**Kick-off: belt oil skimmer with timer**

Our customers run machine tools and parts washers whose sumps collect floating mineral oil. It spoils the coolant and is now scooped off by hand. They want a small belt skimmer that works unattended while the machine stands idle and drains into a drum. Plan for 1,500 a year.

**Duty**
- Remove at least 6 L/h where the oil layer is thick, for up to 12 hours a night.
- Daily on/off programme, in steps of 30 minutes or less.
- Water-based coolant or wash water under mineral oil, up to 60 °C.

**The tank**
- The lid is level within 1°. It has a notch in its front edge, 60 mm wide and 90 mm deep, with open liquid for 100 mm ahead of it.
- Two 1/4-20 bolts, 97 mm apart, hold the unit to the lid behind the notch.
- The liquid stands 60 to 80 mm below the lid's top face, and the tank floor 160 mm below it.
- The drum's inlet is lower than the lid. The drain hose is 3/4 in (19 mm) bore.

**Size and handling**
- No more than 190 mm above the lid, since many sumps sit under a machine bed.
- Within 200 mm across and 250 mm front to back, hose excluded.
- No more than 5 kg without the mains cord, carried in one hand.
- The belt is a wearing part. An operator changes it at the tank without tools, and no step takes more than 60 N of hand force.
- The submerged end gets knocked when chips are raked out. It must take 100 N from any side without bending.

**Supply**
- 115 V, 60 Hz, earthed NEMA 5-15 outlet with ground-fault protection, under 2 A.

Processes and suppliers are open.

---

**How much belt, how fast**

The oil rate sets the belt. I take a 50.8 mm wide stainless strip at about 3.5 m/min. Six litres an hour is 100,000 mm³/min, so the film must be 100,000 / (3,500 × 50.8) = 0.56 mm in total, or 0.28 mm on each face. A belt at 58 mm/s in oil of 0.07 Pa·s drags up roughly √(0.07 × 0.058 / (870 × 9.81)) = 0.7 mm. A 25 mm belt would need 0.57 mm on each face, which leaves too little for thinner oil. I wipe both faces, since the sum counts the film on each.

**An endless belt needs one open side**

A head pulley held between two walls would load its shaft lightly, but a closed loop could then only go on after dismantling. So everything inside the loop is carried from behind and ends free at the front. The gearmotor sits behind the housing's front wall with the pulley overhung on its 8 mm shaft. Below, a narrow nose of the mounting plate reaches into the loop and carries the tail. The belt slides on from the front, over the open liquid.

The head pulley is 38 mm over its lands, with 48 mm flanges set 55 mm apart at their roots. Four lengthwise grooves let oil out from under the belt. On a round barrel the belt would turn 14° at each groove edge. I give the lands a 15 mm radius, so that they fall away toward the grooves and the turn is 6°. Bending the 0.05 mm strip to that radius costs 200,000 × 0.05 / 30 = 333 MPa, about a third of the yield of hard 301. One turn moves 4 × 5.66 + 2π × 15 = 117 mm of belt, so 30 rpm gives 3.5 m/min.

**Pulling through oil**

Oily steel on steel may have a friction of only 0.1. Over half a turn the tension ratio is then e^0.314 = 1.37, and the belt pulls 0.156 of the sum of its two tensions. I estimate wiper and tail drag at 3 to 7 N, depending on the rubber. That needs up to 45 N of tension. A hanging weight would be 4.6 kg, nearly the whole mass allowance, so a spring does it.

The spring is 1.8 mm wire, 16.5 mm outside, with 17 active coils and a rate of 1.7 N/mm. Compressed from 101 to 58 mm it gives 73 N, and the belt pulls 11 N. The spring stands inside a 25 mm tube, in the cup of a sliding bar. Bar and tube overlap by 56 mm at work with 0.1 mm of play, which holds the tail axle level to about 0.1°. A shoulder screw in a slot stops the bar from turning, limits the stroke to 19 mm and catches the bar if the belt breaks.

This spring costs hand force. The belt clears the flanges about 13 mm above the working place, where the spring pushes 73 + 13.2 × 1.7 = 95 N. Holding that to 60 N at the same rate leaves 38 N at work and a pull of 6 N, less than the worst drag. A softer spring, at 1.1 N/mm, would give 45 N at work and stay within 60 N, but with no margin over that drag. I choose a belt that drives.

The tail pulley is UHMW polyethylene on a plain 6 mm axle, lubricated by the liquid, so no bearing needs sealing. Its 0.25 mm crown centres the belt. It has 2 mm of end play in the fork and grows about 0.4 mm more than the fork in a 60 °C bath.

**Catching the oil under the housing**

The housing is 150 mm wide. A 59 mm trough beside it would make 209 mm, over the limit. So the foot is a hat section, 76 mm wide and 42 mm high, and the trough runs back through it as through a tunnel. The foot sits off the housing's centre, with its middle under the belt's falling strand.

That strand passes through an 8 mm slot in the trough floor, open at the front. A nitrile wiper on each side leans against it. The oil runs down the blades into two pockets, which join behind the slot. The floor falls 3°, so a lid 1° out of level still leaves 2°. The spout's 18 mm bore starts flush with the floor.

**Housing, timer and wiring**

The timer is a bought panel unit with 96 tabs, a quarter of an hour each. With its 68.2 mm cut-out and a 70 mm high gearbox, the housing becomes 90 mm high. The stack above the lid is 4 mm plate, 42 mm foot, 90 mm housing and 32 mm handle: 168 mm.

The timer switches the motor's live lead. A 2.5 A slow fuse guards the wiring, and the motor has its own thermal cut-out. The cord's earth has its own stud in the base, and a lead from a second stud there earths the cover. Two louvres open downward, so the fan can draw air through without letting drips in.

**Making 1,500 a year**

Most of the metal is stainless 316; the spring is coiled from 304, and the belt and axle clips are hard 301. Base, foot, fork, trough and plates are laser cut, then folded where needed, with the inside bend radius equal to the thickness. The cover is turret punched because of its louvres, then folded and welded at the corners. Tenons place the tube, gusset and bar for welding. The tube is reamed afterwards, since welding pulls it out of round.

The head pulley is investment cast with its lands and grooves, then bored and cross-drilled. The handle is bent rod. Bar, axle, spout and tail pulley are turned. The wipers are cut from an extruded profile. Belt, gearmotor, seal, timer, fuse holder, cord, hose and fasteners are bought.

**Order of assembly**

Spot-weld foot to base and fit the gearmotor. Wire the cover on its back beside the base, using a 135 mm service loop, then lower it and fit four screws. Add the head pulley. Build the tail into the tube. At the tank, bolt head and tension plate together, slide the trough in from behind with its hose on, fit its one screw, snap on the wipers, push up the tail and hang the belt.

**Check against the brief**

- 6 L/h: to be tested. The film depends on viscosity and on how thick the layer stays.
- 12-hour duty: to be tested. I estimate the air inside at 35 K above the room; the timer's and motor's ratings must be checked against that.
- Programme steps: met, 15 minutes of the 30 allowed.
- 60 °C: met for the tail pulley's play; wipers and hose to be tested. Mineral oil can harden soft PVC; the hose must then be nitrile.
- Lid 1° out of level: met, 2° of fall remain.
- Notch 60 × 90 mm: met if the bolts are centred about 19 mm to the right of the notch's middle, seen from the front; the parts below the lid need 44 × 77 mm. The brief doesn't place the bolts, so the buyer must be asked: centred on the notch, they would put the tail pulley's rim 19 + 22 = 41 mm from its middle, where only 30 mm is free.
- Bolts, hose and outlet: met, with slots 97 mm apart, a spout for 19 mm hose and a 5-15 plug.
- Drum inlet below the lid: met, the spout's bore ends 11 mm above the lid.
- Liquid level: met. The tail pulley's top is 94 mm down, so it stays submerged at 80 mm.
- Tank floor at 160 mm: met, 138 mm at work and 142 mm with the belt off.
- Height 190 mm: met, 168 mm.
- Plan 200 × 250 mm: met, 175 × 212 mm with louvres and spout.
- Mass 5 kg: met, 4.2 kg without the cord.
- Carried in one hand: to be tested. The handle leaves 24 mm for the fingers, but I have not worked out how the unit balances under it. The centre of mass must be found, and the handle moved if the unit tips.
- Belt change without tools: met, the tail lifts 15 mm and the belt needs 13.2 mm. Hand force 60 N: missed, 95 N. The tail needs a built-in hand lever of at least 2:1 to lift it, which brings the force to 95 / 2 = 48 N before friction; its friction and its room in the notch are still to be worked out. Its grip must be above the lid, since the tail stands in liquid of up to 60 °C.
- 100 N knock: to be tested. At the lowest rim it twists the 32 × 4 mm nose with 14.4 N·m, about 92 MPa in shear or 160 MPa equivalent without the gusset's help, against a yield of 205 MPa. The welded mortises lie in that region. A sideways knock on the axle's end also puts about 100 × 36.5 / 11.3 = 320 N on the guide screw. The stress at the mortises and the screw's bending must be worked out before release, and the nose thickened or the screw enlarged if either yields.
- Under 2 A: met by calculation, 40 W / (115 V × 0.5) = 0.7 A.

The head pulley is still unguarded, so that the belt can be changed. It turns slowly, and the oily belt slips at about 11 N; a dry one grips harder. Since it can draw in a finger, and the timer starts it without warning, it must get a guard that lifts off by hand and a switch that cuts the motor while the guard is off, at the cost of a splash-proof switch and its wiring. Still to be worked out are how far down the guard must reach to keep fingers from where the rising strand meets the pulley, how it clears the wipers, and where the switch and its wires go. The model below has neither this guard nor the tail's lever, and it can't be released until both are in.

design.py (build123d, millimetres) builds the pieces and their assembly, and ends with product, the parts list, where each made piece names the folder of its shop programs. Its other words: bodies: what moves as one, the first standing still; joins: how the copies of a body hold; joints: a tree, each at 0 in the pose drawn; after: joints that move first; holds_by: the pair that keeps a setting, or hand, or load; loose: taken away before the rest moves; stops: copies that meet at the end of a range; springs: their two ends; cables: drawn only; order: each copy with the way it comes from, and how far; show: about six seconds of the product at work; along: threaded on before the wire is fixed; beside: lies by the product; in_place: wound, tied or threaded where it sits; yearly: how many are made in a year; spec: the ratings, loads, sizes and flows of such a product; harnesses: wires and cables with their ends, holds and runs, cut to length. Part 1 of 2:

FILE: design.py
"""Belt oil skimmer with a 24-hour timer: 2 in belt, which ends 135 mm (5.3 in) below the mounting face."""
from math import asin, atan2, cos, degrees, hypot, pi, radians, sin, sqrt, tan

from build123d import *


STEEL = "stainless steel 316"
UP = (Align.CENTER, Align.CENTER, Align.MIN)
DOWN = (Align.CENTER, Align.CENTER, Align.MAX)
FRONT, RIGHT, LEFT, UNDER = Rot(90, 0, 0), Plane.YZ.location, Rot(0, -90, 0), Rot(180, 0, 0)  # where a piece's z axis points
M4, M5, M6 = 4, 5, 6
M4_CORE, M4_CLEAR, M4_WIDE, M5_CLEAR = 3.3, 4.5, 5, 5.5
PAN_HEAD = {M4: (8, 3.1), M5: (9.5, 3.7)}  # ISO 7045: across, high
NUT = {M4: (7, 3.2), M6: (10, 5.2)}  # ISO 4032: across flats, high
LOCK_WASHER = {M4: (7.6, 0.9), M6: (11.8, 1.6)}  # DIN 127 B: across, thick
SET_SCREW_L, RING_T = 8, 0.8

# Foot
SHEET = 1.5
FOOT_W, FOOT_H, FOOT_SPAN, FOOT_Y = 76, 42, 114, 4
BOLT_PITCH, SLOT_Y, STUD_Y = 97, 47.5, 89.5
SLOT_L, SLOT_W = 12.7, 7.9  # 1/2 x 5/16 in, for 1/4-20 UNC bolts into the tank
STOP_W, STOP_H = 7, 10  # the tab that enters the trough's belt slot and centres it
TROUGH_SCREW_Y, TROUGH_SCREW_Z = 95, 28

# Cover and handle
WIDTH, DEPTH, HEIGHT, LIP = 150, 108, 90, 11
TOP = FOOT_H + HEIGHT
CORNER_GAP = 0.2  # corner seams and bend reliefs are drawn without the weld that fills them
CORNER_R = 3
LOUVRE_L, LOUVRE_W, LOUVRE_H, LOUVRE_Z = 89, 13, 8, 78
COVER_SCREWS = [(9.5, 106), (84, 48.5)]  # y, z on both sides
HANDLE_D, HANDLE_SPAN, HANDLE_H, HANDLE_R, HANDLE_Y = 8, 101.6, 32, 12, 32
HANDLE_TAP, HANDLE_DRILL = 9, 12
FUSE_X, FUSE_Z, BOND_X, BOND_Z = 40, 65, 60, 53  # fuse holder and earth stud in the rear wall, below the louvres
FUSE_HOLE, FUSE_FLATS, FUSE_CAP, FUSE_BODY = 12.7, 11.9, 7, 26

# Base
BASE_T, BASE_PLAY = 2, 0.3
BASE_W = WIDTH - 2 * (SHEET + BASE_PLAY)
WALL_W, WALL_Y, WALL_TOP = 146, 2, TOP - 3.5
FLOOR_END, FLOOR_Z = DEPTH - 2, FOOT_H + BASE_T
CHEEK_Y, CHEEK_H, POST_W, POST_H = 8, 14, 18, 86  # cheeks and posts are tapped for the cover's screws
POST_Y = WALL_Y + BASE_T + CORNER_GAP + POST_W / 2  # the posts are welded to the front wall and brace it
LUG_X, LUG_HOLE = 51, 5  # each post folds in to a lug for a cable tie
CORD_AT, EARTH_AT, BOND_AT = (-57, 52), (-57, 32), (-59, 80)  # bushing, and studs for the cord's and the cover's earth
CORD_D, BUSHING_HOLE, BUSHING_FLATS, BUSHING_HEAD, BUSHING_TAIL = 7.8, 14, 12.6, 7.2, 10.8
CORD_PINCH = 0.8
TIE_D, TIE_TAIL, PLUG_BODY, PLUG_L = 30, 18, 26, 46

# Head pulley
AXIS_X, AXIS_Z, PULLEY_Y = 14, 85.5, -2
PULLEY_L, BARREL_D, FLANGE_D, FLANGE_RIM, FLANGE_ROOT, ROOT_R = 62, 38, 48, 1.5, 3.5, 1.5
GROOVES, GROOVE_W, HUB_D, GROOVE_ANGLE = 4, 9, 25, 115
LAND_R = 15  # the lands fall away toward the grooves, so that the belt is not kinked over their edges
LAND_PITCH = (BARREL_D / 2 - LAND_R) * sqrt(2)
BORE, BORE_CHAMFER = 8, 0.6  # H7, on the gearmotor's 8 mm flatted shaft
BELT_X, BELT_Y = AXIS_X + BARREL_D / 2, PULLEY_Y - PULLEY_L / 2  # the falling strand, on the tunnel's centre line

# Gearmotor
MOTOR_X, MOTOR_PITCH = -7.5, 41  # middle and side of its square of screws
SHAFT_D, SHAFT_L, SHAFT_FLAT, SHAFT_HOLE = 7.97, 46, 3, 10
BOSS_H, BOSS_TAP, GEARBOX_L, SHAFT_IN, SEAL_D, SEAL_W, SEAL_SEAT = 4, 11, 28, 24, 22, 7, 7.3
ROTOR_X, STATOR_AT, STACK, FAN_AT, FAN_D = -38, 38, 25, 80, 60  # from the output shaft and the mounting face
COIL_X, COIL_SIZE, GEAR_RATIO = -2, (34, 35, 43), 100
COIL_TABS = (COIL_X + 12, COIL_SIZE[1] / 2, -STATOR_AT - STACK / 2)

# Timer
TIMER_Y, TIMER_Z = 62.5, 90.5
BEZEL, BEZEL_T, BEZEL_R, LID_WALL, LID_H = 72, 4, 4, 1.5, 12
DIAL_D, SCALE_D, POINTER_D, DIAL_H, TABS = 64, 50, 30, 9, 96
TIMER_CUTOUT = 68.2  # IEC 61554: 68 +0.7 for a 72 mm front
TIMER_DEPTH, TERMINAL_PITCH, TERMINAL_L = 18, 10, 8

# Belt and hose
BELT_W, BELT_T = 50.8, 0.05  # 2 x 0.002 in, stressed to a third of yield on the head pulley's lands
HOSE_BORE, HOSE_D, HOSE_GRIP, HOSE_BEND, HOSE_RUN = 19, 25, 25, 75, 210  # the first part of the 3/4 in x 3 ft hose

# Tensioner
PLATE_T, PLATE_W, NOSE_W = 4, 118, 32
REST_Y, REST_W, GUSSET = 16, 40, 28
TENON_W, TENON_H, TENON_PLAY = 4, 3, 0.15  # tenons place tube, gusset and bar for welding; milled shoulders square them
TUBE_D, TUBE_L, TUBE_PILOT, TUBE_BORE, REAMED_L = 25, 72, 19.5, 20, 71.5  # H7, reamed after welding to just short of the plate
BAR_D, BAR_L, BAR_CHAMFER, CUP_D, CUP_DEPTH = 19.9, 72, 0.8, 17.5, 42  # oiled; the spring stands in its cup, and 56 is guided at work
SPRING_D, SPRING_WIRE, SPRING_COILS, SPRING_FREE, SPRING_WORK = 16.5, 1.8, 17, 101, 58  # 73 N: the oily belt passes 200 N mm
TAKE_UP, SLACKEN = 4, 15  # stroke below and above the working place; the belt passes the flanges at 13.2
GUIDE_AT, GUIDE_D, GUIDE_L, GUIDE_THREAD, SEAT_W, SEAT_DEPTH = 46, 5, 6, 8, 6, 2  # the shoulder screw and its flat on the bar
GUIDE_TAP, GUIDE_DRILL = 10, 13
GUIDE_SLOT_W, GUIDE_SLOT_L = GUIDE_D + 0.05, SLACKEN + TAKE_UP + GUIDE_D
GUIDE_SLOT_Z = (SLACKEN - TAKE_UP) / 2 - SPRING_WORK + CUP_DEPTH - GUIDE_AT
FORK_T, FORK_W, FORK_SPAN, FORK_DROP = 3, 22, 67, 28
AXLE_D, AXLE_L, AXLE_HOLE, CHAMFER = 6, 73, 6.1, 0.5
TAIL_D, TAIL_L, TAIL_RIM, TAIL_ROOT, TAIL_BORE = 44, 59, 2, 3, 6.3  # it floats in the fork, with room to grow in a hot bath
CROWN = 0.25  # of the tail pulley's barrel, which centres the belt
SPRING_L = SPRING_WORK + TAKE_UP  # with the belt off, the guide screw rests at the slot's lower end
SPRING_Z = -PLATE_T - SPRING_L
BAR_Z = SPRING_Z + CUP_DEPTH
FORK_Z = BAR_Z - BAR_L
TAIL_Z = FORK_Z - FORK_DROP
BELT_L = 2 * (AXIS_Z - TAIL_Z - TAKE_UP + LAND_PITCH) + pi * (BARREL_D / 2 + LAND_R)

# Trough and wipers
TROUGH_T, TROUGH_L, TROUGH_H, FALL = 1, 181, 22, 3
STANDOFF_D, STANDOFF_L = 7.1, 8  # the clinch nut for the trough's screw, which spaces it off the foot
TROUGH_W = FOOT_W - 2 * (SHEET + STANDOFF_L - TROUGH_T)
TROUGH_Y, TROUGH_Z = -72, 17  # its lower front edge
BELT_SLOT_W, BELT_SLOT_L, MOUTH_R = 8, 76, 13  # the flared mouth leads in the foot's tab and the belt
END_MARGIN, SPOUT_D, SPOUT_L, BARB_D, BARB_L = 4, 20, 30, 21.5, 6  # for 3/4 in hose
END_H = TROUGH_H + TROUGH_L * tan(radians(FALL))
WIPER_Y, NOTCH_Z, NOTCH_PLAY = 36.5, 19, 0.6  # a notch in each wall places its wiper on the belt
WIPER_L, WIPER_T, WIPER_RISE, WIPER_PRELOAD = 56, 6, 24, 5  # 90 Shore A: 1.5 N on the belt
BLADE_ANGLE, EDGE_ANGLE = 60, 35  # bent back by the belt, the blade keeps 15 degrees of relief under its edge
GUTTER_DEPTH, GUTTER_R = 6, 2.5
CLIP_T, CLIP_SLIT, CLIP_GRIP, BEAD_R, HOOK_L = 4, 1.2, 0.3, 1.5, 3
IN_TUNNEL = Pos(BELT_X, TROUGH_Y, TROUGH_Z) * Rot(-FALL, 0, 0)
TROUGH_NUT_AT = (IN_TUNNEL.inverse() * Pos(BELT_X + TROUGH_W / 2, TROUGH_SCREW_Y, TROUGH_SCREW_Z)).position
REST_H = TROUGH_Z - (REST_Y - TROUGH_Y) * tan(radians(FALL))


def folded(t, *corners, radii=None):
    """Section of a sheet whose middle runs through the corners; unless that has radii, the inside radius is one thickness."""
    with BuildSketch(mode=Mode.PRIVATE) as section:
        with BuildLine():
            FilletPolyline(*corners, radius=radii or 1.5 * t)
        trace(line_width=t)
    return section.sketch


def channel(t, width, back, ends):
    """Section of a folded U: its outside width, and the levels of its back's outside and of its legs' ends."""
    x, middle = (width - t) / 2, back + (t / 2 if ends > back else -t / 2)
    return folded(t, (-x, ends), (-x, middle), (x, middle), (x, ends))


def two_flats(across, flats):
    with BuildSketch(mode=Mode.PRIVATE) as outline:
        Circle(across / 2)
        Rectangle(across, flats, mode=Mode.INTERSECT)
    return outline.sketch


def louvre_hood():
    """A wedge on z = 0 that stands highest along its open edge at y = 0."""
    with BuildPart(mode=Mode.PRIVATE) as hood:
        with BuildSketch(Plane.YZ):
            Polygon((0, 0), (LOUVRE_W, 0), (0, LOUVRE_H), align=None)
        extrude(amount=LOUVRE_L / 2, both=True)
        with BuildSketch(Plane.XZ):
            Trapezoid(LOUVRE_L, LOUVRE_H, 45, align=(Align.CENTER, Align.MIN))
        extrude(amount=-LOUVRE_W, mode=Mode.INTERSECT)
    return hood.part


def make_cover():
    bend, m, hood = 2 * SHEET, SHEET / 2, louvre_hood()
    with BuildPart() as cover:
        with BuildSketch(Plane.XZ.offset(-bend)):
            add(channel(SHEET, WIDTH, TOP, FOOT_H))
        extrude(amount=2 * bend - DEPTH)
        with BuildSketch(Plane.YZ):
            add(folded(SHEET, (m, TOP - LIP), (m, TOP - m), (DEPTH - m, TOP - m), (DEPTH - m, FOOT_H)))
        extrude(amount=WIDTH / 2 - bend, both=True)
        # Below the bends the four walls reach out to the corners
        with BuildSketch(Plane.YZ.offset(-WIDTH / 2), Plane.YZ.offset(WIDTH / 2 - SHEET)) as side:
            with Locations((0, FOOT_H)):
                Rectangle(DEPTH, HEIGHT - bend, align=Align.MIN)
            fillet(side.vertices().sort_by_distance((0, 0))[0], CORNER_R)
        extrude(amount=SHEET)
        for y, drop in ((m, LIP), (DEPTH - m, HEIGHT)):
            with Locations((0, y, TOP - bend)):
                Box(WIDTH - 2 * (SHEET + CORNER_GAP), SHEET, drop - bend, align=DOWN)
        left = Plane((-WIDTH / 2, DEPTH / 2, LOUVRE_Z), (0, -1, 0), (-1, 0, 0))
        rear = Plane((0, DEPTH, LOUVRE_Z), (-1, 0, 0), (0, 1, 0))
        for wall in (left, rear):
            add(wall * hood)
            add(wall.offset(-SHEET) * hood, mode=Mode.SUBTRACT)
        with BuildSketch(Plane.YZ.offset(WIDTH / 2)):
            with Locations((TIMER_Y, TIMER_Z)):
                Rectangle(TIMER_CUTOUT, TIMER_CUTOUT)
        extrude(amount=-SHEET, mode=Mode.SUBTRACT)
        with Locations(Plane.YZ), Locations(*COVER_SCREWS):
            Hole(M4_WIDE / 2)
        with Locations((0, HANDLE_Y, TOP)), GridLocations(HANDLE_SPAN, 0, 2, 1):
            Hole(M4_WIDE / 2, SHEET)
        with BuildSketch(Plane.XZ.offset(-DEPTH)):
            add(Pos(FUSE_X, FUSE_Z) * two_flats(FUSE_HOLE, FUSE_FLATS))
            with Locations((BOND_X, BOND_Z)):
                Circle(M4 / 2)
        extrude(amount=SHEET, mode=Mode.SUBTRACT)
    return cover.part


def make_base():
    bend, m = 2 * BASE_T, BASE_T / 2
    post, lug = BASE_W / 2 - m, FOOT_H + POST_H - m
    with BuildPart() as base:
        with BuildSketch(Plane.YZ):
            add(folded(BASE_T, (WALL_Y + m, WALL_TOP), (WALL_Y + m, FOOT_H + m), (FLOOR_END, FOOT_H + m)))
        extrude(amount=WALL_W / 2, both=True)
        with Locations((0, WALL_Y + bend, FOOT_H)), GridLocations(BASE_W, 0, 2, 1):
            Box(2 * (bend + m), DEPTH, bend, align=(Align.CENTER, Align.MIN, Align.MIN), mode=Mode.SUBTRACT)  # room for cheeks and reliefs
        with BuildSketch(Plane.XZ.offset(-FLOOR_END)):
            add(channel(BASE_T, BASE_W, FOOT_H, FOOT_H + CHEEK_H))
        extrude(amount=FLOOR_END - CHEEK_Y)
        with BuildSketch(Plane.XZ.offset(-POST_Y)):
            add(folded(BASE_T, (post, FOOT_H + bend), (post, lug), (LUG_X - LUG_HOLE, lug)))
            mirror(about=Plane.YZ)
        extrude(amount=POST_W / 2, both=True)
        with Locations((0, POST_Y, FOOT_H + POST_H)), GridLocations(2 * LUG_X, 0, 2, 1):
            Hole(LUG_HOLE / 2, BASE_T)
        with BuildSketch(Plane.XZ.offset(-WALL_Y)):
            with Locations((AXIS_X, AXIS_Z)):
                Circle(SHAFT_HOLE / 2)
            with Locations((MOTOR_X, AXIS_Z)), GridLocations(MOTOR_PITCH, MOTOR_PITCH, 2, 2):
                Circle(M4_CLEAR / 2)
        extrude(amount=-BASE_T, mode=Mode.SUBTRACT)
        with BuildSketch(Plane.XY.offset(FOOT_H)):
            add(Pos(CORD_AT) * two_flats(BUSHING_HOLE, BUSHING_FLATS))
            with Locations(EARTH_AT, BOND_AT):
                Circle(M4 / 2)
        extrude(amount=BASE_T, mode=Mode.SUBTRACT)
        with Locations(Plane.YZ), Locations(*COVER_SCREWS):
            Hole(M4 / 2)
    return base.part


def make_foot():
    m = SHEET / 2
    leg, toe, top = FOOT_W / 2 - m, FOOT_SPAN / 2, FOOT_H - m
    with BuildPart() as foot:
        with BuildSketch(Plane.XZ.offset(-DEPTH)):
            add(folded(SHEET, (-toe, m), (-leg, m), (-leg, top), (leg, top), (leg, m), (toe, m)))
        extrude(amount=DEPTH - FOOT_Y)
        toes = foot.edges().filter_by(Axis.Z).group_by(Axis.X)
        fillet(toes[0] + toes[-1], CORNER_R)
        with BuildSketch(Plane.YZ):
            add(folded(SHEET, (FOOT_Y - 3 * m, FOOT_H - STOP_H), (FOOT_Y - 3 * m, top), (DEPTH, top)))
        extrude(amount=STOP_W / 2, both=True)
        with BuildSketch():
            with Locations((0, SLOT_Y)), GridLocations(BOLT_PITCH, 0, 2, 1):
                SlotOverall(SLOT_L, SLOT_W)
            with Locations((0, STUD_Y)), GridLocations(BOLT_PITCH, 0, 2, 1):
                Circle(SLOT_W / 2)
        extrude(amount=SHEET, mode=Mode.SUBTRACT)
        with Locations(Plane.YZ.offset(FOOT_W / 2)), Locations((TROUGH_SCREW_Y, TROUGH_SCREW_Z)):
            Hole(M5_CLEAR / 2, SHEET)
    return foot.part


def make_handle():
    x, z = HANDLE_SPAN / 2, HANDLE_H - HANDLE_D / 2
    with BuildPart() as handle:
        with BuildLine(Plane.XZ):
            FilletPolyline((-x, 0), (-x, z), (x, z), (x, 0), radius=HANDLE_R)
        with BuildSketch():
            with Locations((-x, 0)):
                Circle(HANDLE_D / 2)
        sweep()
        with Locations(Plane.YX), GridLocations(0, HANDLE_SPAN, 1, 2):
            CounterBoreHole(M4_CORE / 2, M4 / 2, HANDLE_TAP, HANDLE_DRILL)
    return handle.part


def pulley_casting():
    r, barrel, hub = FLANGE_D / 2, BARREL_D / 2, HUB_D / 2
    slope, across = (FLANGE_ROOT - FLANGE_RIM) / (r - barrel), LAND_PITCH + 2 * LAND_R
    with BuildPart() as casting:
        with BuildSketch(Plane.XZ) as section:
            half = [(0, 0), (r, 0), (r, FLANGE_RIM), (hub, FLANGE_RIM + slope * (r - hub))]
            Polygon(*half, *[(x, PULLEY_L - z) for x, z in reversed(half)], align=None)
            fillet(section.vertices().group_by(Axis.X)[-1], 0.5)
        revolve(axis=Axis.Z)
        with BuildSketch():
            RectangleRounded(across, across, LAND_R)
        extrude(amount=PULLEY_L)
        fillet([edge for cone in casting.faces().filter_by(GeomType.CONE) for edge in cone.edges()
                if hypot(edge.center().X, edge.center().Y) < barrel + 1], ROOT_R)
        with BuildSketch(Plane.XY.offset(FLANGE_ROOT)) as grooves:
            with PolarLocations(barrel, GROOVES):
                Rectangle(barrel, GROOVE_W)
            Circle(hub, mode=Mode.SUBTRACT)
            fillet(grooves.vertices().sort_by_distance((0, 0))[:2 * GROOVES], 1)
        extrude(amount=PULLEY_L - 2 * FLANGE_ROOT, mode=Mode.SUBTRACT)
    return casting.part


def make_head_pulley():
    with BuildPart() as pulley:
        add(pulley_casting())
        Hole(BORE / 2)
        chamfer(pulley.edges(Select.LAST).filter_by(GeomType.CIRCLE), BORE_CHAMFER)
        with Locations(Plane.YZ), Locations((0, PULLEY_L / 2)):
            Cylinder(M6 / 2, BARREL_D / 2, align=UP, mode=Mode.SUBTRACT)
    return pulley.part


def make_tension_plate():
    """Its front and rear edges are lined up with the foot's before the nuts are tightened; the studs' play trims the belt's track."""
    mortise = TENON_W + TENON_PLAY
    with BuildPart() as plate:
        with BuildSketch() as outline:
            with Locations((0, FOOT_Y)):
                RectangleRounded(PLATE_W, DEPTH - FOOT_Y, CORNER_R, align=(Align.CENTER, Align.MIN))
            with Locations((-BARREL_D / 2, 0)):
                SlotCenterToCenter(-2 * BELT_Y, NOSE_W, rotation=90)  # the nose, inside the belt's loop
            fillet(outline.vertices().sort_by_distance((-BARREL_D / 2, FOOT_Y))[:2], 8)
            with Locations((0, SLOT_Y)), GridLocations(BOLT_PITCH, 0, 2, 1):
                SlotOverall(SLOT_L, SLOT_W, mode=Mode.SUBTRACT)
            with Locations((0, STUD_Y)), GridLocations(BOLT_PITCH, 0, 2, 1):
                Circle(M6 / 2, mode=Mode.SUBTRACT)
            with Locations((-BARREL_D / 2, BELT_Y)):
                with GridLocations(0, TUBE_D - TENON_W, 1, 2):
                    Rectangle(mortise, mortise, mode=Mode.SUBTRACT)
                with Locations((0, (TUBE_D + GUSSET) / 2)):
                    Rectangle(PLATE_T + TENON_PLAY, mortise, mode=Mode.SUBTRACT)
        extrude(amount=PLATE_T)
    return plate.part


def make_trough_rest():
    with BuildPart() as rest:
        Box(REST_W, REST_H, PLATE_T, align=(Align.CENTER, Align.MIN, Align.MIN))
        fillet(rest.edges().filter_by(Axis.Z).group_by(Axis.Y)[-1], CORNER_R)
    return rest.part


def make_gusset():
    with BuildPart() as gusset:
        with BuildSketch():
            Polygon((PLATE_T, 0), (GUSSET, 0), (GUSSET, PLATE_T), (PLATE_T, GUSSET), (0, GUSSET), (0, PLATE_T), align=None)
            with Locations((-TENON_H / 2, GUSSET / 2)):
                Rectangle(TENON_H, TENON_W)
        extrude(amount=PLATE_T / 2, both=True)
    return gusset.part


def make_tension_tube():
    with BuildPart() as tube:
        Cylinder(TUBE_D / 2, TUBE_L, align=DOWN)
        extrude(Rot(0, 0, 90) * two_flats(TUBE_D, TENON_W), amount=TENON_H)
        with Locations(Plane.YX.offset(TUBE_L)):
            CounterBoreHole(TUBE_PILOT / 2, TUBE_BORE / 2, REAMED_L)
        with BuildSketch(Plane.XZ):
            with Locations((0, GUIDE_SLOT_Z)):
                SlotOverall(GUIDE_SLOT_L, GUIDE_SLOT_W, rotation=90)
        extrude(amount=TUBE_D, mode=Mode.SUBTRACT)
    return tube.part


def make_spring():
    with BuildPart() as spring:
        Cylinder(SPRING_D / 2, SPRING_L, align=UP)
        Hole(SPRING_D / 2 - SPRING_WIRE)
    return spring.part


def make_stabilizer_bar():
    with BuildPart() as bar:
        Cylinder(BAR_D / 2, BAR_L, align=UP)
        chamfer(bar.edges().sort_by(Axis.Z)[-1], BAR_CHAMFER)
        extrude(Rot(0, 0, 90) * two_flats(BAR_D, TENON_W), amount=-TENON_H)
        with Locations((0, 0, BAR_L)):
            Hole(CUP_D / 2, CUP_DEPTH)
        with Locations(Plane.XZ.offset(BAR_D / 2 - SEAT_DEPTH)), Locations((0, BAR_L - GUIDE_AT)):
            Box(BAR_D, SEAT_W, SEAT_DEPTH, align=UP, mode=Mode.SUBTRACT)
            CounterBoreHole(M4_CORE / 2, M4 / 2, GUIDE_TAP, GUIDE_DRILL)
    return bar.part


def make_fork():
    with BuildPart() as fork:
        with BuildSketch(Plane.YZ):
            add(channel(FORK_T, FORK_SPAN, 0, -FORK_DROP - FORK_W / 2))
        extrude(amount=FORK_W / 2, both=True)
        fillet(fork.edges().filter_by(Axis.Y).group_by(Axis.Z)[0], 8)
        Box(TENON_W + TENON_PLAY, BAR_D + TENON_PLAY, FORK_T, align=DOWN, mode=Mode.SUBTRACT)
        with Locations(Plane.XZ), Locations((0, -FORK_DROP)):
            Hole(AXLE_HOLE / 2)
    return fork.part


def make_axle():
    with BuildPart() as axle:
        Cylinder(AXLE_D / 2, AXLE_L)
        chamfer(axle.edges().filter_by(GeomType.CIRCLE), CHAMFER)
    return axle.part


def make_tail_pulley():
    root, rim, end = BARREL_D / 2 - CROWN, TAIL_D / 2, TAIL_L / 2
    with BuildPart() as pulley:
        with BuildSketch(Plane.XZ):
            with BuildLine():
                Polyline((0, 0), (0, end), (rim, end), (rim, end - TAIL_RIM), (root, end - TAIL_ROOT))
                mirror(about=Plane.XZ)
                ThreePointArc((root, end - TAIL_ROOT), (root + CROWN, 0), (root, TAIL_ROOT - end))
            make_face()
        revolve(axis=Axis.Z)
        Hole(TAIL_BORE / 2)
    return pulley.part


def make_trough():
    with BuildPart() as trough:
        with BuildSketch(Plane.XZ):
            add(channel(TROUGH_T, TROUGH_W, 0, END_H))
        extrude(amount=-TROUGH_L)
        with BuildSketch(Plane.YZ):  # the rim lies level while the floor falls to the spout
            Polygon((0, 0), (TROUGH_L, 0), (TROUGH_L, END_H), (0, TROUGH_H), align=None)
            with Locations((WIPER_Y, NOTCH_Z)):
                Rectangle(WIPER_L + NOTCH_PLAY, END_H, align=(Align.CENTER, Align.MIN), mode=Mode.SUBTRACT)
        extrude(amount=TROUGH_W, both=True, mode=Mode.INTERSECT)
        with BuildSketch():
            RectangleRounded(BELT_SLOT_W, 2 * BELT_SLOT_L, TROUGH_T)
        extrude(amount=TROUGH_T, mode=Mode.SUBTRACT)
        fillet(trough.edges().filter_by(Axis.Z).sort_by_distance((0, 0, 0))[:2], MOUTH_R)
        with Locations(Pos(TROUGH_NUT_AT) * RIGHT):
            Hole(STANDOFF_D / 2, TROUGH_T)
    return trough.part


def make_pocket_wall():
    m = TROUGH_T / 2
    half = [(TROUGH_W / 2 - TROUGH_T, m), (BELT_SLOT_W / 2 + m, m), (BELT_SLOT_W / 2 + m, BELT_SLOT_L + m)]
    radii = [MOUTH_R - m, TROUGH_T + m]
    with BuildPart() as wall:
        with BuildSketch():
            add(folded(TROUGH_T, *half, *[(-x, y) for x, y in reversed(half)], radii=radii + radii[::-1]))
        extrude(amount=TROUGH_H - TROUGH_T)
        corners = wall.edges().filter_by(Axis.Y).group_by(Axis.Z)[0].sort_by(Axis.X)
        fillet([corners[0], corners[-1]], TROUGH_T)  # these lie in the trough's bends
    return wall.part


def make_trough_end():
    """As wide as the foot, on whose rear edges it stops the trough."""
    with BuildPart() as end:
        with BuildSketch():
            with Locations((0, -END_MARGIN)):
                RectangleRounded(FOOT_W, END_H + END_MARGIN, TROUGH_T, align=(Align.CENTER, Align.MIN))
            with Locations((0, SPOUT_D / 2)):
                Circle((SPOUT_D + TENON_PLAY) / 2, mode=Mode.SUBTRACT)  # the spout sits in this hole
        extrude(amount=TROUGH_T)
    return end.part


def make_spout():
    with BuildPart() as spout:
        Cylinder(SPOUT_D / 2, SPOUT_L - BARB_L, align=DOWN)
        with Locations((0, 0, -SPOUT_L)):
            Cone(HOSE_BORE / 2, BARB_D / 2, BARB_L, align=UP)
        Hole(SPOUT_D / 2 - TROUGH_T)
    return spout.part


def make_wiper():
    """In its free shape, about the notch's floor: a clip that hooks under the trough, a gutter that drips into the pocket, and a blade."""
    slit, toe = CLIP_SLIT / 2, -NOTCH_Z - CLIP_T
    back, leg = -slit - CLIP_T, slit + WIPER_T
    edge, down = Vector((TROUGH_W - TROUGH_T) / 2 + WIPER_PRELOAD, WIPER_RISE), Vector(-1, 0).rotate(Axis.Z, BLADE_ANGLE)
    shoulder = edge + down.rotate(Axis.Z, -EDGE_ANGLE) * WIPER_T / sin(radians(EDGE_ANGLE))  # the bevel faces up
    gutter = shoulder - down * (shoulder.Y + GUTTER_DEPTH) / down.Y
    knee = edge - down * (edge.Y + GUTTER_DEPTH + WIPER_T) / down.Y
    with BuildPart() as wiper:
        with BuildSketch():
            with BuildLine():
                FilletPolyline(edge, shoulder, gutter, (leg, gutter.Y), (leg, WIPER_T), (back, WIPER_T), (back, toe), (0, toe), radius=GUTTER_R)
                FilletPolyline((0, toe), (HOOK_L, -NOTCH_Z), (-slit, -NOTCH_Z), (-slit, 0), (slit, 0), (slit, gutter.Y), radius=0.5)
                FilletPolyline((slit, gutter.Y), (slit, knee.Y), knee, edge, radius=2 * GUTTER_R)
            make_face()
            with Locations((TROUGH_T - slit - CLIP_GRIP + BEAD_R, gutter.Y)):
                Circle(BEAD_R)  # the bead that pinches the wall
        extrude(amount=WIPER_L / 2, both=True)
    return wiper.part


# Bought parts

def make_gearbox():
    """The mounting face is z = 0 and the output shaft stands on the origin."""
    with BuildPart() as gearbox:
        with BuildSketch(Plane.XY.offset(-BOSS_H)):
            with Locations((ROTOR_X / 2, 0)):
                RectangleRounded(78, 70, 10)
        extrude(amount=BOSS_H - GEARBOX_L)
        with Locations((MOTOR_X - AXIS_X, 0)), GridLocations(MOTOR_PITCH, MOTOR_PITCH, 2, 2):
            Cylinder(5, BOSS_H, align=DOWN)
            Hole(M4 / 2, BOSS_TAP)
        Cylinder(SEAL_D / 2 + 3, BOSS_H, align=DOWN)
        CounterBoreHole(BORE / 2 + 0.02, SEAL_D / 2, SEAL_SEAT, SHAFT_IN)
        with Locations((ROTOR_X, 0, -GEARBOX_L)):
            Box(16, 56, STATOR_AT - GEARBOX_L, align=DOWN)
    return gearbox.part


def make_motor():
    with BuildPart() as motor:
        with Locations((ROTOR_X + 10, 0, -STATOR_AT)):
            Box(64, 61, STACK, align=DOWN)
        fillet(motor.edges().filter_by(Axis.Z), 4)
        with Locations((COIL_X, 0, -STATOR_AT - STACK / 2)):
            Box(*COIL_SIZE)
        with Locations(Plane(COIL_TABS, (0, 0, 1), (0, 1, 0))), GridLocations(TERMINAL_PITCH, 0, 2, 1):
            Box(4.8, 0.5, 7, align=UP)
        with Locations((ROTOR_X, 0, -STATOR_AT - STACK)):
            Box(13, 56, 6, align=DOWN)
            Cylinder(8, 12, align=DOWN)
            Cylinder(2.54, 12, align=DOWN, mode=Mode.SUBTRACT)
    return motor.part


def make_motor_fan():
    with BuildPart() as fan:
        Cylinder(2.5, FAN_AT - STATOR_AT - STACK, align=UP)
        Cylinder(8, 10, align=DOWN)
        with Locations((0, 0, -5)), PolarLocations(FAN_D / 4 + 1, 5):
            Box(FAN_D / 2 - 4, 14, 1, rotation=(30, 0, 0))
    return fan.part


def make_output_shaft():
    with BuildPart() as shaft:
        with Locations((0, 0, -SHAFT_IN)):
            Cylinder(SHAFT_D / 2, SHAFT_IN + SHAFT_L, align=UP)
        chamfer(shaft.edges().sort_by(Axis.Z)[-1], CHAMFER)
        with Locations((SHAFT_FLAT + BORE / 2, 0, SHAFT_L)):
            Box(BORE, BORE, 22, align=DOWN, mode=Mode.SUBTRACT)
    return shaft.part


def make_shaft_seal():
    """DIN 3760 A; the open side faces the oil at +z."""
    r, h, w = BORE / 2, (SEAL_D - BORE) / 2, SEAL_W
    ring = [(0.93, 0), (1, 0.1), (1, 0.9), (0.93, 1), (0.76, 1), (0.72, 0.95), (0.72, 0.28)]
    lip = [(0.3, 0.28), (0.25, 0.42), (0.3, 0.56), (0.3, 0.76), (0.36, 0.8), (0.36, 0.88), (0.3, 0.95), (0.23, 0.95), (0, 0.72), (0.205, 0.28), (0.22, 0)]
    with BuildPart() as seal:
        with BuildSketch(Plane.XZ):
            Polygon(*[(r + a * h, b * w) for a, b in ring], *[(r + a * w, b * w) for a, b in lip], align=None)
            with Locations((r + 0.34 * w, 0.66 * w)):
                Circle(0.07 * w)  # the garter spring
        revolve(axis=Axis.Z)
    return seal.part


def make_timer():
    """The bezel lies on the panel at z = 0; two barbs catch behind it."""
    body = TIMER_CUTOUT - 0.4
    with BuildPart() as timer:
        with BuildSketch():
            RectangleRounded(BEZEL, BEZEL, BEZEL_R)
        extrude(amount=BEZEL_T)
        Box(body, body, TIMER_DEPTH, align=DOWN)
        with BuildSketch(Plane.XZ):
            Polygon((body / 2, -SHEET), (body / 2, -8), (body / 2 + 0.8, -SHEET), align=None)
            mirror(about=Plane.YZ)
        extrude(amount=6, both=True)
        with Locations((0, 0, -TIMER_DEPTH)), GridLocations(TERMINAL_PITCH, 0, 4, 1):
            Box(0.8, 6.3, TERMINAL_L, align=DOWN)  # DIN 46244 tabs: line, two bridged neutrals, load
        Cylinder(POINTER_D / 2, DIAL_H, align=UP)
        Cylinder(6.5, DIAL_H + 0.5, align=UP)
        with BuildSketch(Plane.XY.offset(DIAL_H)):
            Polygon((-1.5, -8), (0, -14), (1.5, -8), align=None)  # the pointer
        extrude(amount=-0.3, mode=Mode.SUBTRACT)
    return timer.part


def make_timer_dial():
    with BuildPart() as dial:
        Cylinder(DIAL_D / 2, DIAL_H - BEZEL_T - 0.2, align=DOWN)
        chamfer(dial.edges().sort_by(Axis.Z)[-1], 1)
        Hole(POINTER_D / 2 + 0.1)
        with BuildSketch():  # the ring of quarter-hour tabs
            Circle(SCALE_D / 2 + 2)
            Circle(SCALE_D / 2, mode=Mode.SUBTRACT)
            with PolarLocations(DIAL_D / 2, TABS):
                Rectangle(12, 0.3)
        extrude(amount=-3, mode=Mode.SUBTRACT)
        with BuildSketch():  # two scales of hours and quarters
            for count, length in ((TABS, 1.5), (24, 2.5)):
                with PolarLocations(SCALE_D / 2 - 0.3 - length / 2, count):
                    Rectangle(length, 0.35)
                with PolarLocations(POINTER_D / 2 + 1.5 + length / 2, count):
                    Rectangle(length, 0.35)
        extrude(amount=-0.3, mode=Mode.SUBTRACT)
    return dial.part


def make_timer_lid():
    with BuildPart() as lid:
        with BuildSketch():
            RectangleRounded(BEZEL + 2 * LID_WALL, BEZEL + 2 * LID_WALL, BEZEL_R + LID_WALL)
        extrude(amount=LID_H)
        fillet(lid.edges().group_by(Axis.Z)[-1], 1.5)
        with BuildSketch():
            RectangleRounded(BEZEL, BEZEL, BEZEL_R)
            with PolarLocations(BEZEL / 2 + 0.96, 4):
                Circle(1, mode=Mode.SUBTRACT)  # four ribs, as pressed on the bezel
        extrude(amount=LID_H - LID_WALL, mode=Mode.SUBTRACT)
    return lid.part


def make_strain_relief():
    """Its head seats on the panel at z = 0."""
    r, tail, neck = BUSHING_HOLE / 2, BUSHING_TAIL, BASE_T + 0.1  # as sold its neck takes panels to 3 mm
    with BuildPart() as bushing:
        Cylinder(r - 0.1, neck, align=DOWN)
        with Locations((0, 0, -tail)):
            Cone(r - 0.9, r + 0.5, tail - neck, align=UP)
        Box(2 * BUSHING_HOLE, BUSHING_FLATS - 0.2, 2 * tail, mode=Mode.INTERSECT)
        extrude(two_flats(17, 15), amount=BUSHING_HEAD)
        fillet(bushing.faces().sort_by(Axis.Z)[-1].edges(), 0.8)
        Hole(CORD_D / 2)
        with Locations((0, CORD_D / 2, -4), (0, -CORD_D / 2, 0), (0, CORD_D / 2, 4)):
            Cylinder(CORD_PINCH, CORD_D, rotation=(0, 90, 0))  # three ridges bite into the cord's jacket
        Box(2 * BUSHING_HOLE, 0.3, tail, align=DOWN, mode=Mode.SUBTRACT)
        Box(BUSHING_HOLE, 0.3, BUSHING_HEAD, align=(Align.MAX, Align.CENTER, Align.MIN), mode=Mode.SUBTRACT)
    return bushing.part


def make_fuse_holder():
    r = FUSE_HOLE / 2
    with BuildPart() as holder:
        Cylinder(r - 0.1, FUSE_BODY, align=UP)
        with Locations((0, 0, SHEET)):
            Cone(r + 0.6, r - 0.1, 6, align=UP)
        Box(2 * FUSE_HOLE, FUSE_FLATS - 0.2, 2 * FUSE_BODY, mode=Mode.INTERSECT)
        Cylinder(r + 1.5, FUSE_CAP, align=DOWN)  # cap and fuse unscrew from outside; drawn in one with the holder
        with Locations((0, 0, FUSE_BODY)), GridLocations(TERMINAL_PITCH, 0, 2, 1):
            Box(0.5, 4.8, 7, align=UP)
    return holder.part


def make_twist_tie():
    with BuildPart() as tie:
        Cylinder(TIE_D / 2, 8)
        with BuildSketch(Plane.YZ):  # the twisted tail
            add(folded(1, (TIE_D / 2 - 1, 0), (TIE_D / 2 + 3, 0), (TIE_D / 2 + 6, -TIE_TAIL)))
        extrude(amount=1.5, both=True)
        Hole(TIE_D / 2 - 1)
    return tie.part


def make_plug():
    with BuildPart() as plug:
        with BuildSketch():
            RectangleRounded(26, 27, 8)
        extrude(amount=PLUG_BODY, taper=8)
        with Locations((0, 0, PLUG_BODY)):
            Cone(6.5, 5, PLUG_L - PLUG_BODY, align=UP)
    return plug.part


def make_plug_pins():
    """NEMA 5-15P: two blades and the earth pin."""
    with BuildPart() as pins:
        with Locations((0, 5.2)), GridLocations(12.7, 0, 2, 1):
            Box(1.5, 6.35, 17.5, align=DOWN)
        with Locations((0, -6.7)):
            Cylinder(4.75 / 2, 20.6, align=DOWN)
    return pins.part


def make_belt():
    """Off its pulleys the steel belt springs into a ring."""
    with BuildPart() as belt:
        Cylinder(BELT_L / (2 * pi) + BELT_T, BELT_W, align=UP)
        Hole(BELT_L / (2 * pi))
    return belt.part


def make_hose():
    with BuildPart() as hose:
        with BuildLine():
            grip = Line((0, 0), (0, HOSE_GRIP))
            turn = JernArc(grip @ 1, grip % 1, HOSE_BEND, -90)
            PolarLine(turn @ 1, HOSE_RUN, 0)
        with BuildSketch(Plane.XZ):
            Circle(HOSE_D / 2)
            Circle(HOSE_BORE / 2, mode=Mode.SUBTRACT)
        sweep()
        add(Pos(0, HOSE_GRIP - SPOUT_L) * FRONT * make_spout(), mode=Mode.SUBTRACT)  # as stretched; the clamp squeezes its wall 14%
    return hose.part


def make_hose_clamp():
    with BuildPart() as clamp:
        Cylinder(HOSE_D / 2 + 1.5, 6)
        with Locations((0, HOSE_D / 2 + 2)):
            Box(12, 6, 6)
        Hole(HOSE_D / 2)
    return clamp.part


def make_push_nut():
    teeth = AXLE_D / 2 - 0.15  # their free size; the axle bends them back
    with BuildPart() as nut:
        with BuildSketch(Plane.XZ):
            Polygon((teeth, 1), (5.5, 0), (7, 0), (7, 0.3), (5.5, 0.3), (teeth, 1.3), align=None)
        revolve(axis=Axis.Z)
        with PolarLocations(AXLE_D / 2, 6):
            Box(3, 0.6, 4, mode=Mode.SUBTRACT)
    return nut.part


def make_pan_screw(d, length):
    across, high = PAN_HEAD[d]
    with BuildPart() as screw:
        Cylinder(across / 2, high, align=UP)
        fillet(screw.edges().sort_by(Axis.Z)[-1], 0.7 * high)
        Cylinder(d / 2, length, align=DOWN)
        with BuildSketch(Plane.XZ, Plane.YZ):  # the cross recess
            Polygon((-0.55 * d, high), (-0.15 * d, 0.8), (0.15 * d, 0.8), (0.55 * d, high), align=None)
        extrude(amount=d / 8, both=True, mode=Mode.SUBTRACT)
    return screw.part


def make_set_screw():
    with BuildPart() as screw:
        Cylinder(M6 / 2, SET_SCREW_L, align=DOWN)
        chamfer(screw.edges().sort_by(Axis.Z)[0], 0.6)
        with BuildSketch():
            RegularPolygon(1.5, 6, major_radius=False)
        extrude(amount=-3, mode=Mode.SUBTRACT)
    return screw.part


def make_nut(d):
    with BuildPart() as nut:
        with BuildSketch():
            RegularPolygon(NUT[d][0] / 2, 6, major_radius=False)
        extrude(amount=NUT[d][1])
        Hole(d / 2)
    return nut.part


def make_trough_nut():
    # The hexagon head and undercut, which clinch flush in the sheet, are left out
    with BuildPart() as nut:
        Cylinder(STANDOFF_D / 2, STANDOFF_L, align=UP)
        Hole(M5 / 2)
    return nut.part


def make_lock_washer(d):
    across, thick = LOCK_WASHER[d]
    with BuildPart() as washer:
        Cylinder(across / 2, thick, align=UP)
        Hole(d / 2 + 0.05)
        Box(across, 0.3, thick, align=Align.MIN, mode=Mode.SUBTRACT)
    return washer.part


def make_stud(d, length):
    # The ribbed head, pressed flush into the sheet, is left out
    with BuildPart() as stud:
        Cylinder(d / 2, length, align=UP)
        chamfer(stud.edges().sort_by(Axis.Z)[-1], CHAMFER)
    return stud.part


def make_guide_screw():
    with BuildPart() as screw:
        Cylinder(M4 / 2, GUIDE_THREAD, align=DOWN)
        Cylinder(GUIDE_D / 2, GUIDE_L, align=UP)
        with Locations((0, 0, GUIDE_L)):
            Cylinder(4.5, 4, align=UP)
        with BuildSketch(screw.faces().sort_by(Axis.Z)[-1]):
            RegularPolygon(1.25, 6, major_radius=False)
        extrude(amount=-2, mode=Mode.SUBTRACT)
    return screw.part

# Places on the head
MOTOR = Pos(AXIS_X, WALL_Y + BASE_T, AXIS_Z) * FRONT
PULLEY = Pos(AXIS_X, PULLEY_Y, AXIS_Z) * FRONT * Rot(0, 0, GROOVE_ANGLE)
TIMER = Pos(WIDTH / 2, TIMER_Y, TIMER_Z) * RIGHT
HANDLE_FEET = [Pos(s * HANDLE_SPAN / 2, HANDLE_Y, TOP - SHEET) * UNDER for s in (-1, 1)]
COVER_SEATS = [Pos(s * WIDTH / 2, y, z) * way for s, way in ((-1, LEFT * Rot(0, 0, 90)), (1, RIGHT)) for y, z in COVER_SCREWS]
FUSE = Pos(FUSE_X, DEPTH, FUSE_Z) * FRONT
EARTHS = [Pos(*EARTH_AT, FLOOR_Z), Pos(*BOND_AT, FLOOR_Z), Pos(BOND_X, DEPTH - SHEET, BOND_Z) * FRONT]  # under the ring terminals
HANK = Pos(108, -91) * Rot(0, 0, -54)  # the cord's four loops, tied at their waist
STRANDS = [(10 * sin(radians(a)), 15 + 10 * cos(radians(a))) for a in (-80, 0, -40, 40, 80, -120, 120, -160, 160)]  # across and up, in the tie
PLUG = HANK * Pos(150, 72, 13.5) * Rot(0, 0, -65) * FRONT

# The wet end goes on at the tank; until then tensioner, trough, wipers and belt lie on the bench behind the head
# There TENSIONER becomes the origin, with the foot under the stud washers; the bare trough slides in from behind to IN_TUNNEL and takes
# its screw; then the wipers snap into its notches, and the belt holds the tail pulley TAKE_UP higher and each blade WIPER_PRELOAD back.
SIDE, REACH = (PLATE_W - BARREL_D) / 2, -TAIL_Z - PLATE_T
LEAN = degrees(atan2(SIDE, REACH) - asin(TAIL_D / 2 / hypot(SIDE, REACH)))  # on the plate's edge and the tail pulley's rims
TENSIONER = Pos(46, 138) * Rot(0, 0, 90) * Rot(0, LEAN - 90, 0) * Pos(SIDE - AXIS_X, 0, PLATE_T)
TUBE = TENSIONER * Pos(AXIS_X, BELT_Y)
GUIDE = TUBE * Pos(0, SEAT_DEPTH - BAR_D / 2, BAR_Z - GUIDE_AT) * FRONT
TAIL = TUBE * Pos(0, 0, TAIL_Z) * FRONT
STUDS = [TENSIONER * Pos(BELT_X + s * BOLT_PITCH / 2, STUD_Y) for s in (-1, 1)]
TROUGH = Pos(2, 150) * Rot(degrees(atan2(END_MARGIN, TROUGH_L)), 0, 0)
TROUGH_NUT = TROUGH * Pos(TROUGH_NUT_AT) * RIGHT * Pos(0, 0, -TROUGH_T)
END = TROUGH * Pos(0, TROUGH_L)
HOSE = END * Pos(0, SPOUT_L - HOSE_GRIP, SPOUT_D / 2)
BELT = Pos(200, 295)

if __name__ == "__main__":
    screw, short_screw, washer, nut = make_pan_screw(M4, 10), make_pan_screw(M4, 6), make_lock_washer(M4), make_nut(M4)
    assembly = Compound(children=[
        Pos(0, 0, 0) * make_base(),  # Base-1
        Pos(BELT_X, 0, 0) * make_foot(),  # Foot-1
        Pos(0, 0, 0) * make_cover(),  # Cover-1
        *[at * short_screw for at in COVER_SEATS],  # Cover screw
        Pos(0, HANDLE_Y, TOP) * make_handle(),  # Handle-1
        *[at * washer for at in HANDLE_FEET + [at * Pos(0, 0, RING_T) for at in EARTHS]],  # Lock washer
        *[at * Pos(0, 0, LOCK_WASHER[M4][1]) * screw for at in HANDLE_FEET],  # Handle screw
        MOTOR * make_gearbox(),  # Gearbox-1
        MOTOR * make_motor(),  # Motor-1
        MOTOR * Pos(ROTOR_X, 0, -FAN_AT) * make_motor_fan(),  # Motor fan-1
        MOTOR * Rot(0, 0, GROOVE_ANGLE) * make_output_shaft(),  # Output shaft-1
        MOTOR * Pos(0, 0, -SEAL_SEAT) * make_shaft_seal(),  # Shaft seal-1
        *[Pos(MOTOR_X, WALL_Y, AXIS_Z) * FRONT * at * screw for at in GridLocations(MOTOR_PITCH, MOTOR_PITCH, 2, 2)],  # Motor screw
        PULLEY * make_head_pulley(),  # Head pulley-1
        PULLEY * Pos(SHAFT_FLAT + SET_SCREW_L, 0, PULLEY_L / 2) * RIGHT * make_set_screw(),  # Set screw-1
        TIMER * make_timer(),  # Timer-1
        TIMER * Pos(0, 0, DIAL_H) * make_timer_dial(),  # Timer dial-1
        TIMER * make_timer_lid(),  # Timer lid-1
        Pos(*CORD_AT, FOOT_H) * UNDER * make_strain_relief(),  # Strain relief-1
        FUSE * make_fuse_holder(),  # Fuse holder-1
        *[at * Pos(0, 0, -t) * make_stud(M4, 10) for at, t in zip(EARTHS, (BASE_T, BASE_T, SHEET))],  # Earth stud
        *[at * Pos(0, 0, RING_T + LOCK_WASHER[M4][1]) * nut for at in EARTHS],  # Earth nut
        HANK * Pos(0, 0, TIE_D / 2) * RIGHT * make_twist_tie(),  # Twist tie-1
        PLUG * make_plug(),  # Plug-1
        PLUG * make_plug_pins(),  # Plug pins-1
        TENSIONER * Pos(BELT_X, 0, -PLATE_T) * make_tension_plate(),  # Tension plate-1
        TENSIONER * Pos(BELT_X, REST_Y) * FRONT * make_trough_rest(),  # Trough rest-1
        *[at * Pos(0, 0, -PLATE_T) * make_stud(M6, 16) for at in STUDS],  # Stud
        *[at * make_lock_washer(M6) for at in STUDS],  # Stud washer
        *[at * Pos(0, 0, LOCK_WASHER[M6][1]) * make_nut(M6) for at in STUDS],  # Stud nut
        TUBE * Pos(0, 0, -PLATE_T) * make_tension_tube(),  # Tension tube-1
        TUBE * Pos(0, TUBE_D / 2, -PLATE_T) * Rot(0, 90, 0) * make_gusset(),  # Gusset-1
        TUBE * Pos(0, 0, SPRING_Z) * make_spring(),  # Spring-1
        TUBE * Pos(0, 0, FORK_Z) * make_stabilizer_bar(),  # Stabilizer bar-1
        GUIDE * make_guide_screw(),  # Guide screw-1
        TUBE * Pos(0, 0, FORK_Z) * make_fork(),  # Fork-1
        TAIL * make_axle(),  # Axle-1
        TAIL * make_tail_pulley(),  # Tail pulley-1
        *[TAIL * Rot(a, 0, 0) * Pos(0, 0, FORK_SPAN / 2) * make_push_nut() for a in (0, 180)],  # Push nut
        TROUGH * make_trough(),  # Trough-1
        TROUGH * Pos(0, 0, TROUGH_T) * make_pocket_wall(),  # Pocket wall-1
        END * Pos(0, TROUGH_T) * FRONT * make_trough_end(),  # Trough end-1
        END * Pos(0, 0, SPOUT_D / 2) * FRONT * make_spout(),  # Spout-1
        TROUGH_NUT * make_trough_nut(),  # Trough nut-1
        TROUGH_NUT * Pos(0, 0, STANDOFF_L) * make_pan_screw(M5, 8),  # Trough screw-1
        *[BELT * Pos(x, 0, WIPER_L / 2) * make_wiper() for x in (-45, 10)],  # Wiper
        HOSE * make_hose(),  # Hose-1
        HOSE * Pos(0, HOSE_GRIP / 2) * FRONT * make_hose_clamp(),  # Hose clamp-1
        BELT * make_belt(),  # Belt-1
    ])


def point(place, *local):
    return list((place * Pos(*local)).position)


def turned(place, way):
    return list(Vector(point(place, *way)) - place.position)


def put(way, travel, *copies):
    return {"put": list(copies), "from": way, "travel": travel}


def group(name, place, *steps):
    return {"group": name, "steps": [{**step, "from": turned(place, step["from"])} for step in steps]}


def made(name, finish, material=STEEL):
    return {"folder": name.lower().replace(" ", "_"), "material": material, "finish": finish}


def bought(name, material, finish, **more):
    return {"bought": name, "material": material, "finish": finish, **more}


def bight(i):
    """The cord's run from its i-th pass through the tie to the next."""
    s, z, reach = (-1) ** i, STRANDS[i][1], (76 if i % 2 else 140) + 4 * (i % 3)
    way = [point(HANK, s * x, s * y, z) for x, y in ((reach - 35, 30), (reach, 0), (reach - 35, -30))]
    return [f"pass{i}", 2 * reach + 30, *way, f"pass{i + 1}"]


def ring_terminal(i, out):
    at = EARTHS[i - 1]
    return {"on": f"Earth stud-{i}", "by": "ring M4", "at": point(at), "out": out, "row": turned(at, PZ), "fitted_in_place": True}


def lug_tie(side, bundle):
    return {"tie": "Base-1", "at": [side * LUG_X, POST_Y + LUG_HOLE, FOOT_H + POST_H - BASE_T - bundle / 2], "along": PX}


PX, NX, PY, NY, PZ, NZ = [1, 0, 0], [-1, 0, 0], [0, 1, 0], [0, -1, 0], [0, 0, 1], [0, 0, -1]
BLASTED, BRIGHT = "#8f8b82 matt bead-blasted stainless steel", "stainless steel"
GEARMOTOR = "shaded-pole gearmotor 115 V 40 W, 30 rpm clockwise, 2 N m, stainless shaft for 100 N overhung, with fan and thermal cut-out"
TIME_SWITCH = "24-hour panel timer switch 115 V 16 A, 96 tabs, ratchet dial"
CORD = "NEMA mains plug 5-15P, 2.4 m cord SJT 18/3, 10 A"
FASTENERS = {  # every screw without a lock washer takes removable threadlocker, which is not listed as a join
    "Cover screw": "ISO7045 M4x6", "Handle screw": "ISO7045 M4x10", "Motor screw": "ISO7045 M4x10", "Trough screw": "ISO7045 M5x8",
    "Set screw": "ISO4026 M6x8", "Earth nut": "ISO4032 M4", "Stud nut": "ISO4032 M6"}
CLINCHED = {"Earth stud": "STUD M4x10", "Stud": "STUD M6x16", "Trough nut": "STANDOFF M5x8"}

product = {
    "name": "Belt oil skimmer with timer",
    "yearly": 1500,
    "pieces": {
        **{n: made(n, BLASTED) for n in ("Base", "Foot", "Cover", "Tension plate", "Trough rest", "Tension tube", "Gusset",
                                         "Fork", "Trough", "Pocket wall", "Trough end", "Spout")},
        **{n: made(n, BRIGHT) for n in ("Handle", "Head pulley", "Stabilizer bar", "Axle")},
        "Spring": made("Spring", BRIGHT, "stainless steel 304"),
        "Tail pulley": made("Tail pulley", "white plastic", "UHMW-PE"),
        "Wiper": made("Wiper", "black rubber", "rubber NBR"),
        **{n: bought(size, STEEL, BRIGHT) for n, size in FASTENERS.items()},
        **{n: bought(size, "stainless steel 17-4PH", BRIGHT) for n, size in CLINCHED.items()},  # hard enough to clinch in 316
        "Guide screw": bought("shoulder screw 5 x 6, M4, stainless", STEEL, BRIGHT, threads=[
            {"male": True, "d": M4, "pitch": 0.7, "from": [0, 0, -2], "to": [0, 0, -GUIDE_THREAD]}]),
        "Lock washer": bought("spring lock washer M4, DIN 127 B, 4.1 x 7.6 x 0.9", STEEL, BRIGHT),
        "Stud washer": bought("spring lock washer M6, DIN 127 B, 6.1 x 11.8 x 1.6", STEEL, BRIGHT),
        "Push nut": bought("push-on retaining clip for a 6 mm axle", "stainless spring steel 301", BRIGHT, flexible=True),
        "Gearbox": bought(GEARMOTOR, "aluminium A380", "aluminium", grams=250, threads=[
            {"male": False, "d": M4, "pitch": 0.7, "from": point(at, MOTOR_X - AXIS_X, 0, 0), "to": point(at, MOTOR_X - AXIS_X, 0, -BOSS_TAP)}
            for at in GridLocations(MOTOR_PITCH, MOTOR_PITCH, 2, 2)]),
        "Motor": bought(GEARMOTOR, "electrical steel", "grey steel", grams=750),
        "Motor fan": bought(GEARMOTOR, "PA6", "white plastic", grams=10),
        "Output shaft": bought(GEARMOTOR, "stainless steel 303", BRIGHT, grams=25),
        "Shaft seal": bought("rotary shaft seal 8 x 22 x 7, type A, nbr", "rubber NBR", "black rubber"),
        "Timer": bought(TIME_SWITCH, "PC-ABS V0", "black plastic", grams=70),
        "Timer dial": bought(TIME_SWITCH, "acetal (POM)", "#26282b plastic", grams=15),
        "Timer lid": bought("clear dust lid for a 72 mm panel timer", "PC", "clear"),
        "Strain relief": bought("strain relief bushing, hole 14 x 12.6, round cord 7.8", "PA6", "black plastic"),
        "Fuse holder": bought("snap-in panel fuse holder with 5 x 20 fuse, T 2.5 A 250 V", "PBT-GF30 V0", "black plastic"),
        "Twist tie": bought("PVC-coated twist tie", "PVC", "#1f6fd6 plastic", flexible=True),
        "Plug": bought(CORD, "PVC", "black plastic"),
        "Plug pins": bought(CORD, "brass", "brass"),
        "Belt": bought(f"endless stainless belt {BELT_W} x {BELT_T} x {BELT_L:.0f}, edges rounded", "stainless spring steel 301", BRIGHT, flexible=True),
        "Hose": bought("clear soft PVC hose 3/4 in", "PVC", "clear", tube=HOSE_D),  # plasticised, not the rigid grade
        "Hose clamp": bought("toothed nylon hose clip 25", "PA6", "white plastic"),
    },
    "bodies": {
        "frame": [],  # with the loose trough, wipers, tension plate and belt, which are not fastened to the head
        "head pulley": ["Output shaft-1", "Head pulley-1", "Set screw-1"],
        "rotor": ["Motor fan-1"],
        "dial": ["Timer dial-1"],
        "lid": ["Timer lid-1"],
        "stabilizer": ["Stabilizer bar-1", "Guide screw-1", "Fork-1", "Axle-1", "Push nut-1", "Push nut-2"],
        "tail pulley": ["Tail pulley-1"],
    },
    "joins": [
        ["Base-1", "Foot-1", "weld"],  # spot welds, in a jig that places the tunnel from the shaft hole; all other welds are TIG
        ["Tension tube-1", "Tension plate-1", "weld"], ["Trough rest-1", "Tension plate-1", "weld"],
        ["Gusset-1", "Tension plate-1", "weld"], ["Gusset-1", "Tension tube-1", "weld"], ["Stabilizer bar-1", "Fork-1", "weld"],
        ["Pocket wall-1", "Trough-1", "weld"], ["Trough end-1", "Trough-1", "weld"], ["Spout-1", "Trough end-1", "weld"],
        ["Earth stud-1", "Base-1", "press"], ["Earth stud-2", "Base-1", "press"], ["Earth stud-3", "Cover-1", "press"],
        ["Shaft seal-1", "Gearbox-1", "press"], ["Trough nut-1", "Trough-1", "press"],
        ["Timer-1", "Cover-1", "snap"], ["Strain relief-1", "Base-1", "snap"], ["Fuse holder-1", "Cover-1", "snap"],
        ["Hose-1", "Spout-1", "snap"], ["Hose clamp-1", "Hose-1", "clamp"],  # the soft hose is stretched over a barb
        *[[f"{a}-{i}", b, "press"] for i in (1, 2) for a, b in (("Stud", "Tension plate-1"), ("Push nut", "Axle-1"))],
    ],
    "joints": [
        {"name": "drive", "type": "hinge", "on": "frame", "moves": "head pulley", "at": point(MOTOR), "axis": PY},
        {"name": "fan", "type": "hinge", "on": "frame", "moves": "rotor", "at": point(MOTOR, ROTOR_X, 0), "axis": PY},
        {"name": "lid", "type": "slide", "on": "frame", "moves": "lid", "at": point(TIMER), "axis": PX, "range": [0, 40], "loose": True},
        # The dial's ratchet lets it turn clockwise only
        {"name": "dial", "type": "hinge", "on": "frame", "moves": "dial", "at": point(TIMER), "axis": NX, "holds_by": ["Timer-1", "Timer dial-1"]},
        {"name": "tension", "type": "slide", "on": "frame", "moves": "stabilizer", "at": point(TUBE), "axis": turned(TUBE, PZ), "range": [0, TAKE_UP + SLACKEN]},
        {"name": "tail", "type": "hinge", "on": "stabilizer", "moves": "tail pulley", "at": point(TAIL), "axis": turned(TAIL, PZ)},
    ],
    "stops": [{"joint": "tension", "at": at, "between": ["Guide screw-1", "Tension tube-1"]} for at in (0, TAKE_UP + SLACKEN)],
    "springs": [{"copy": "Spring-1", "from": ["frame", point(TUBE, 0, 0, -PLATE_T)], "to": ["stabilizer", point(TUBE, 0, 0, SPRING_Z)]}],
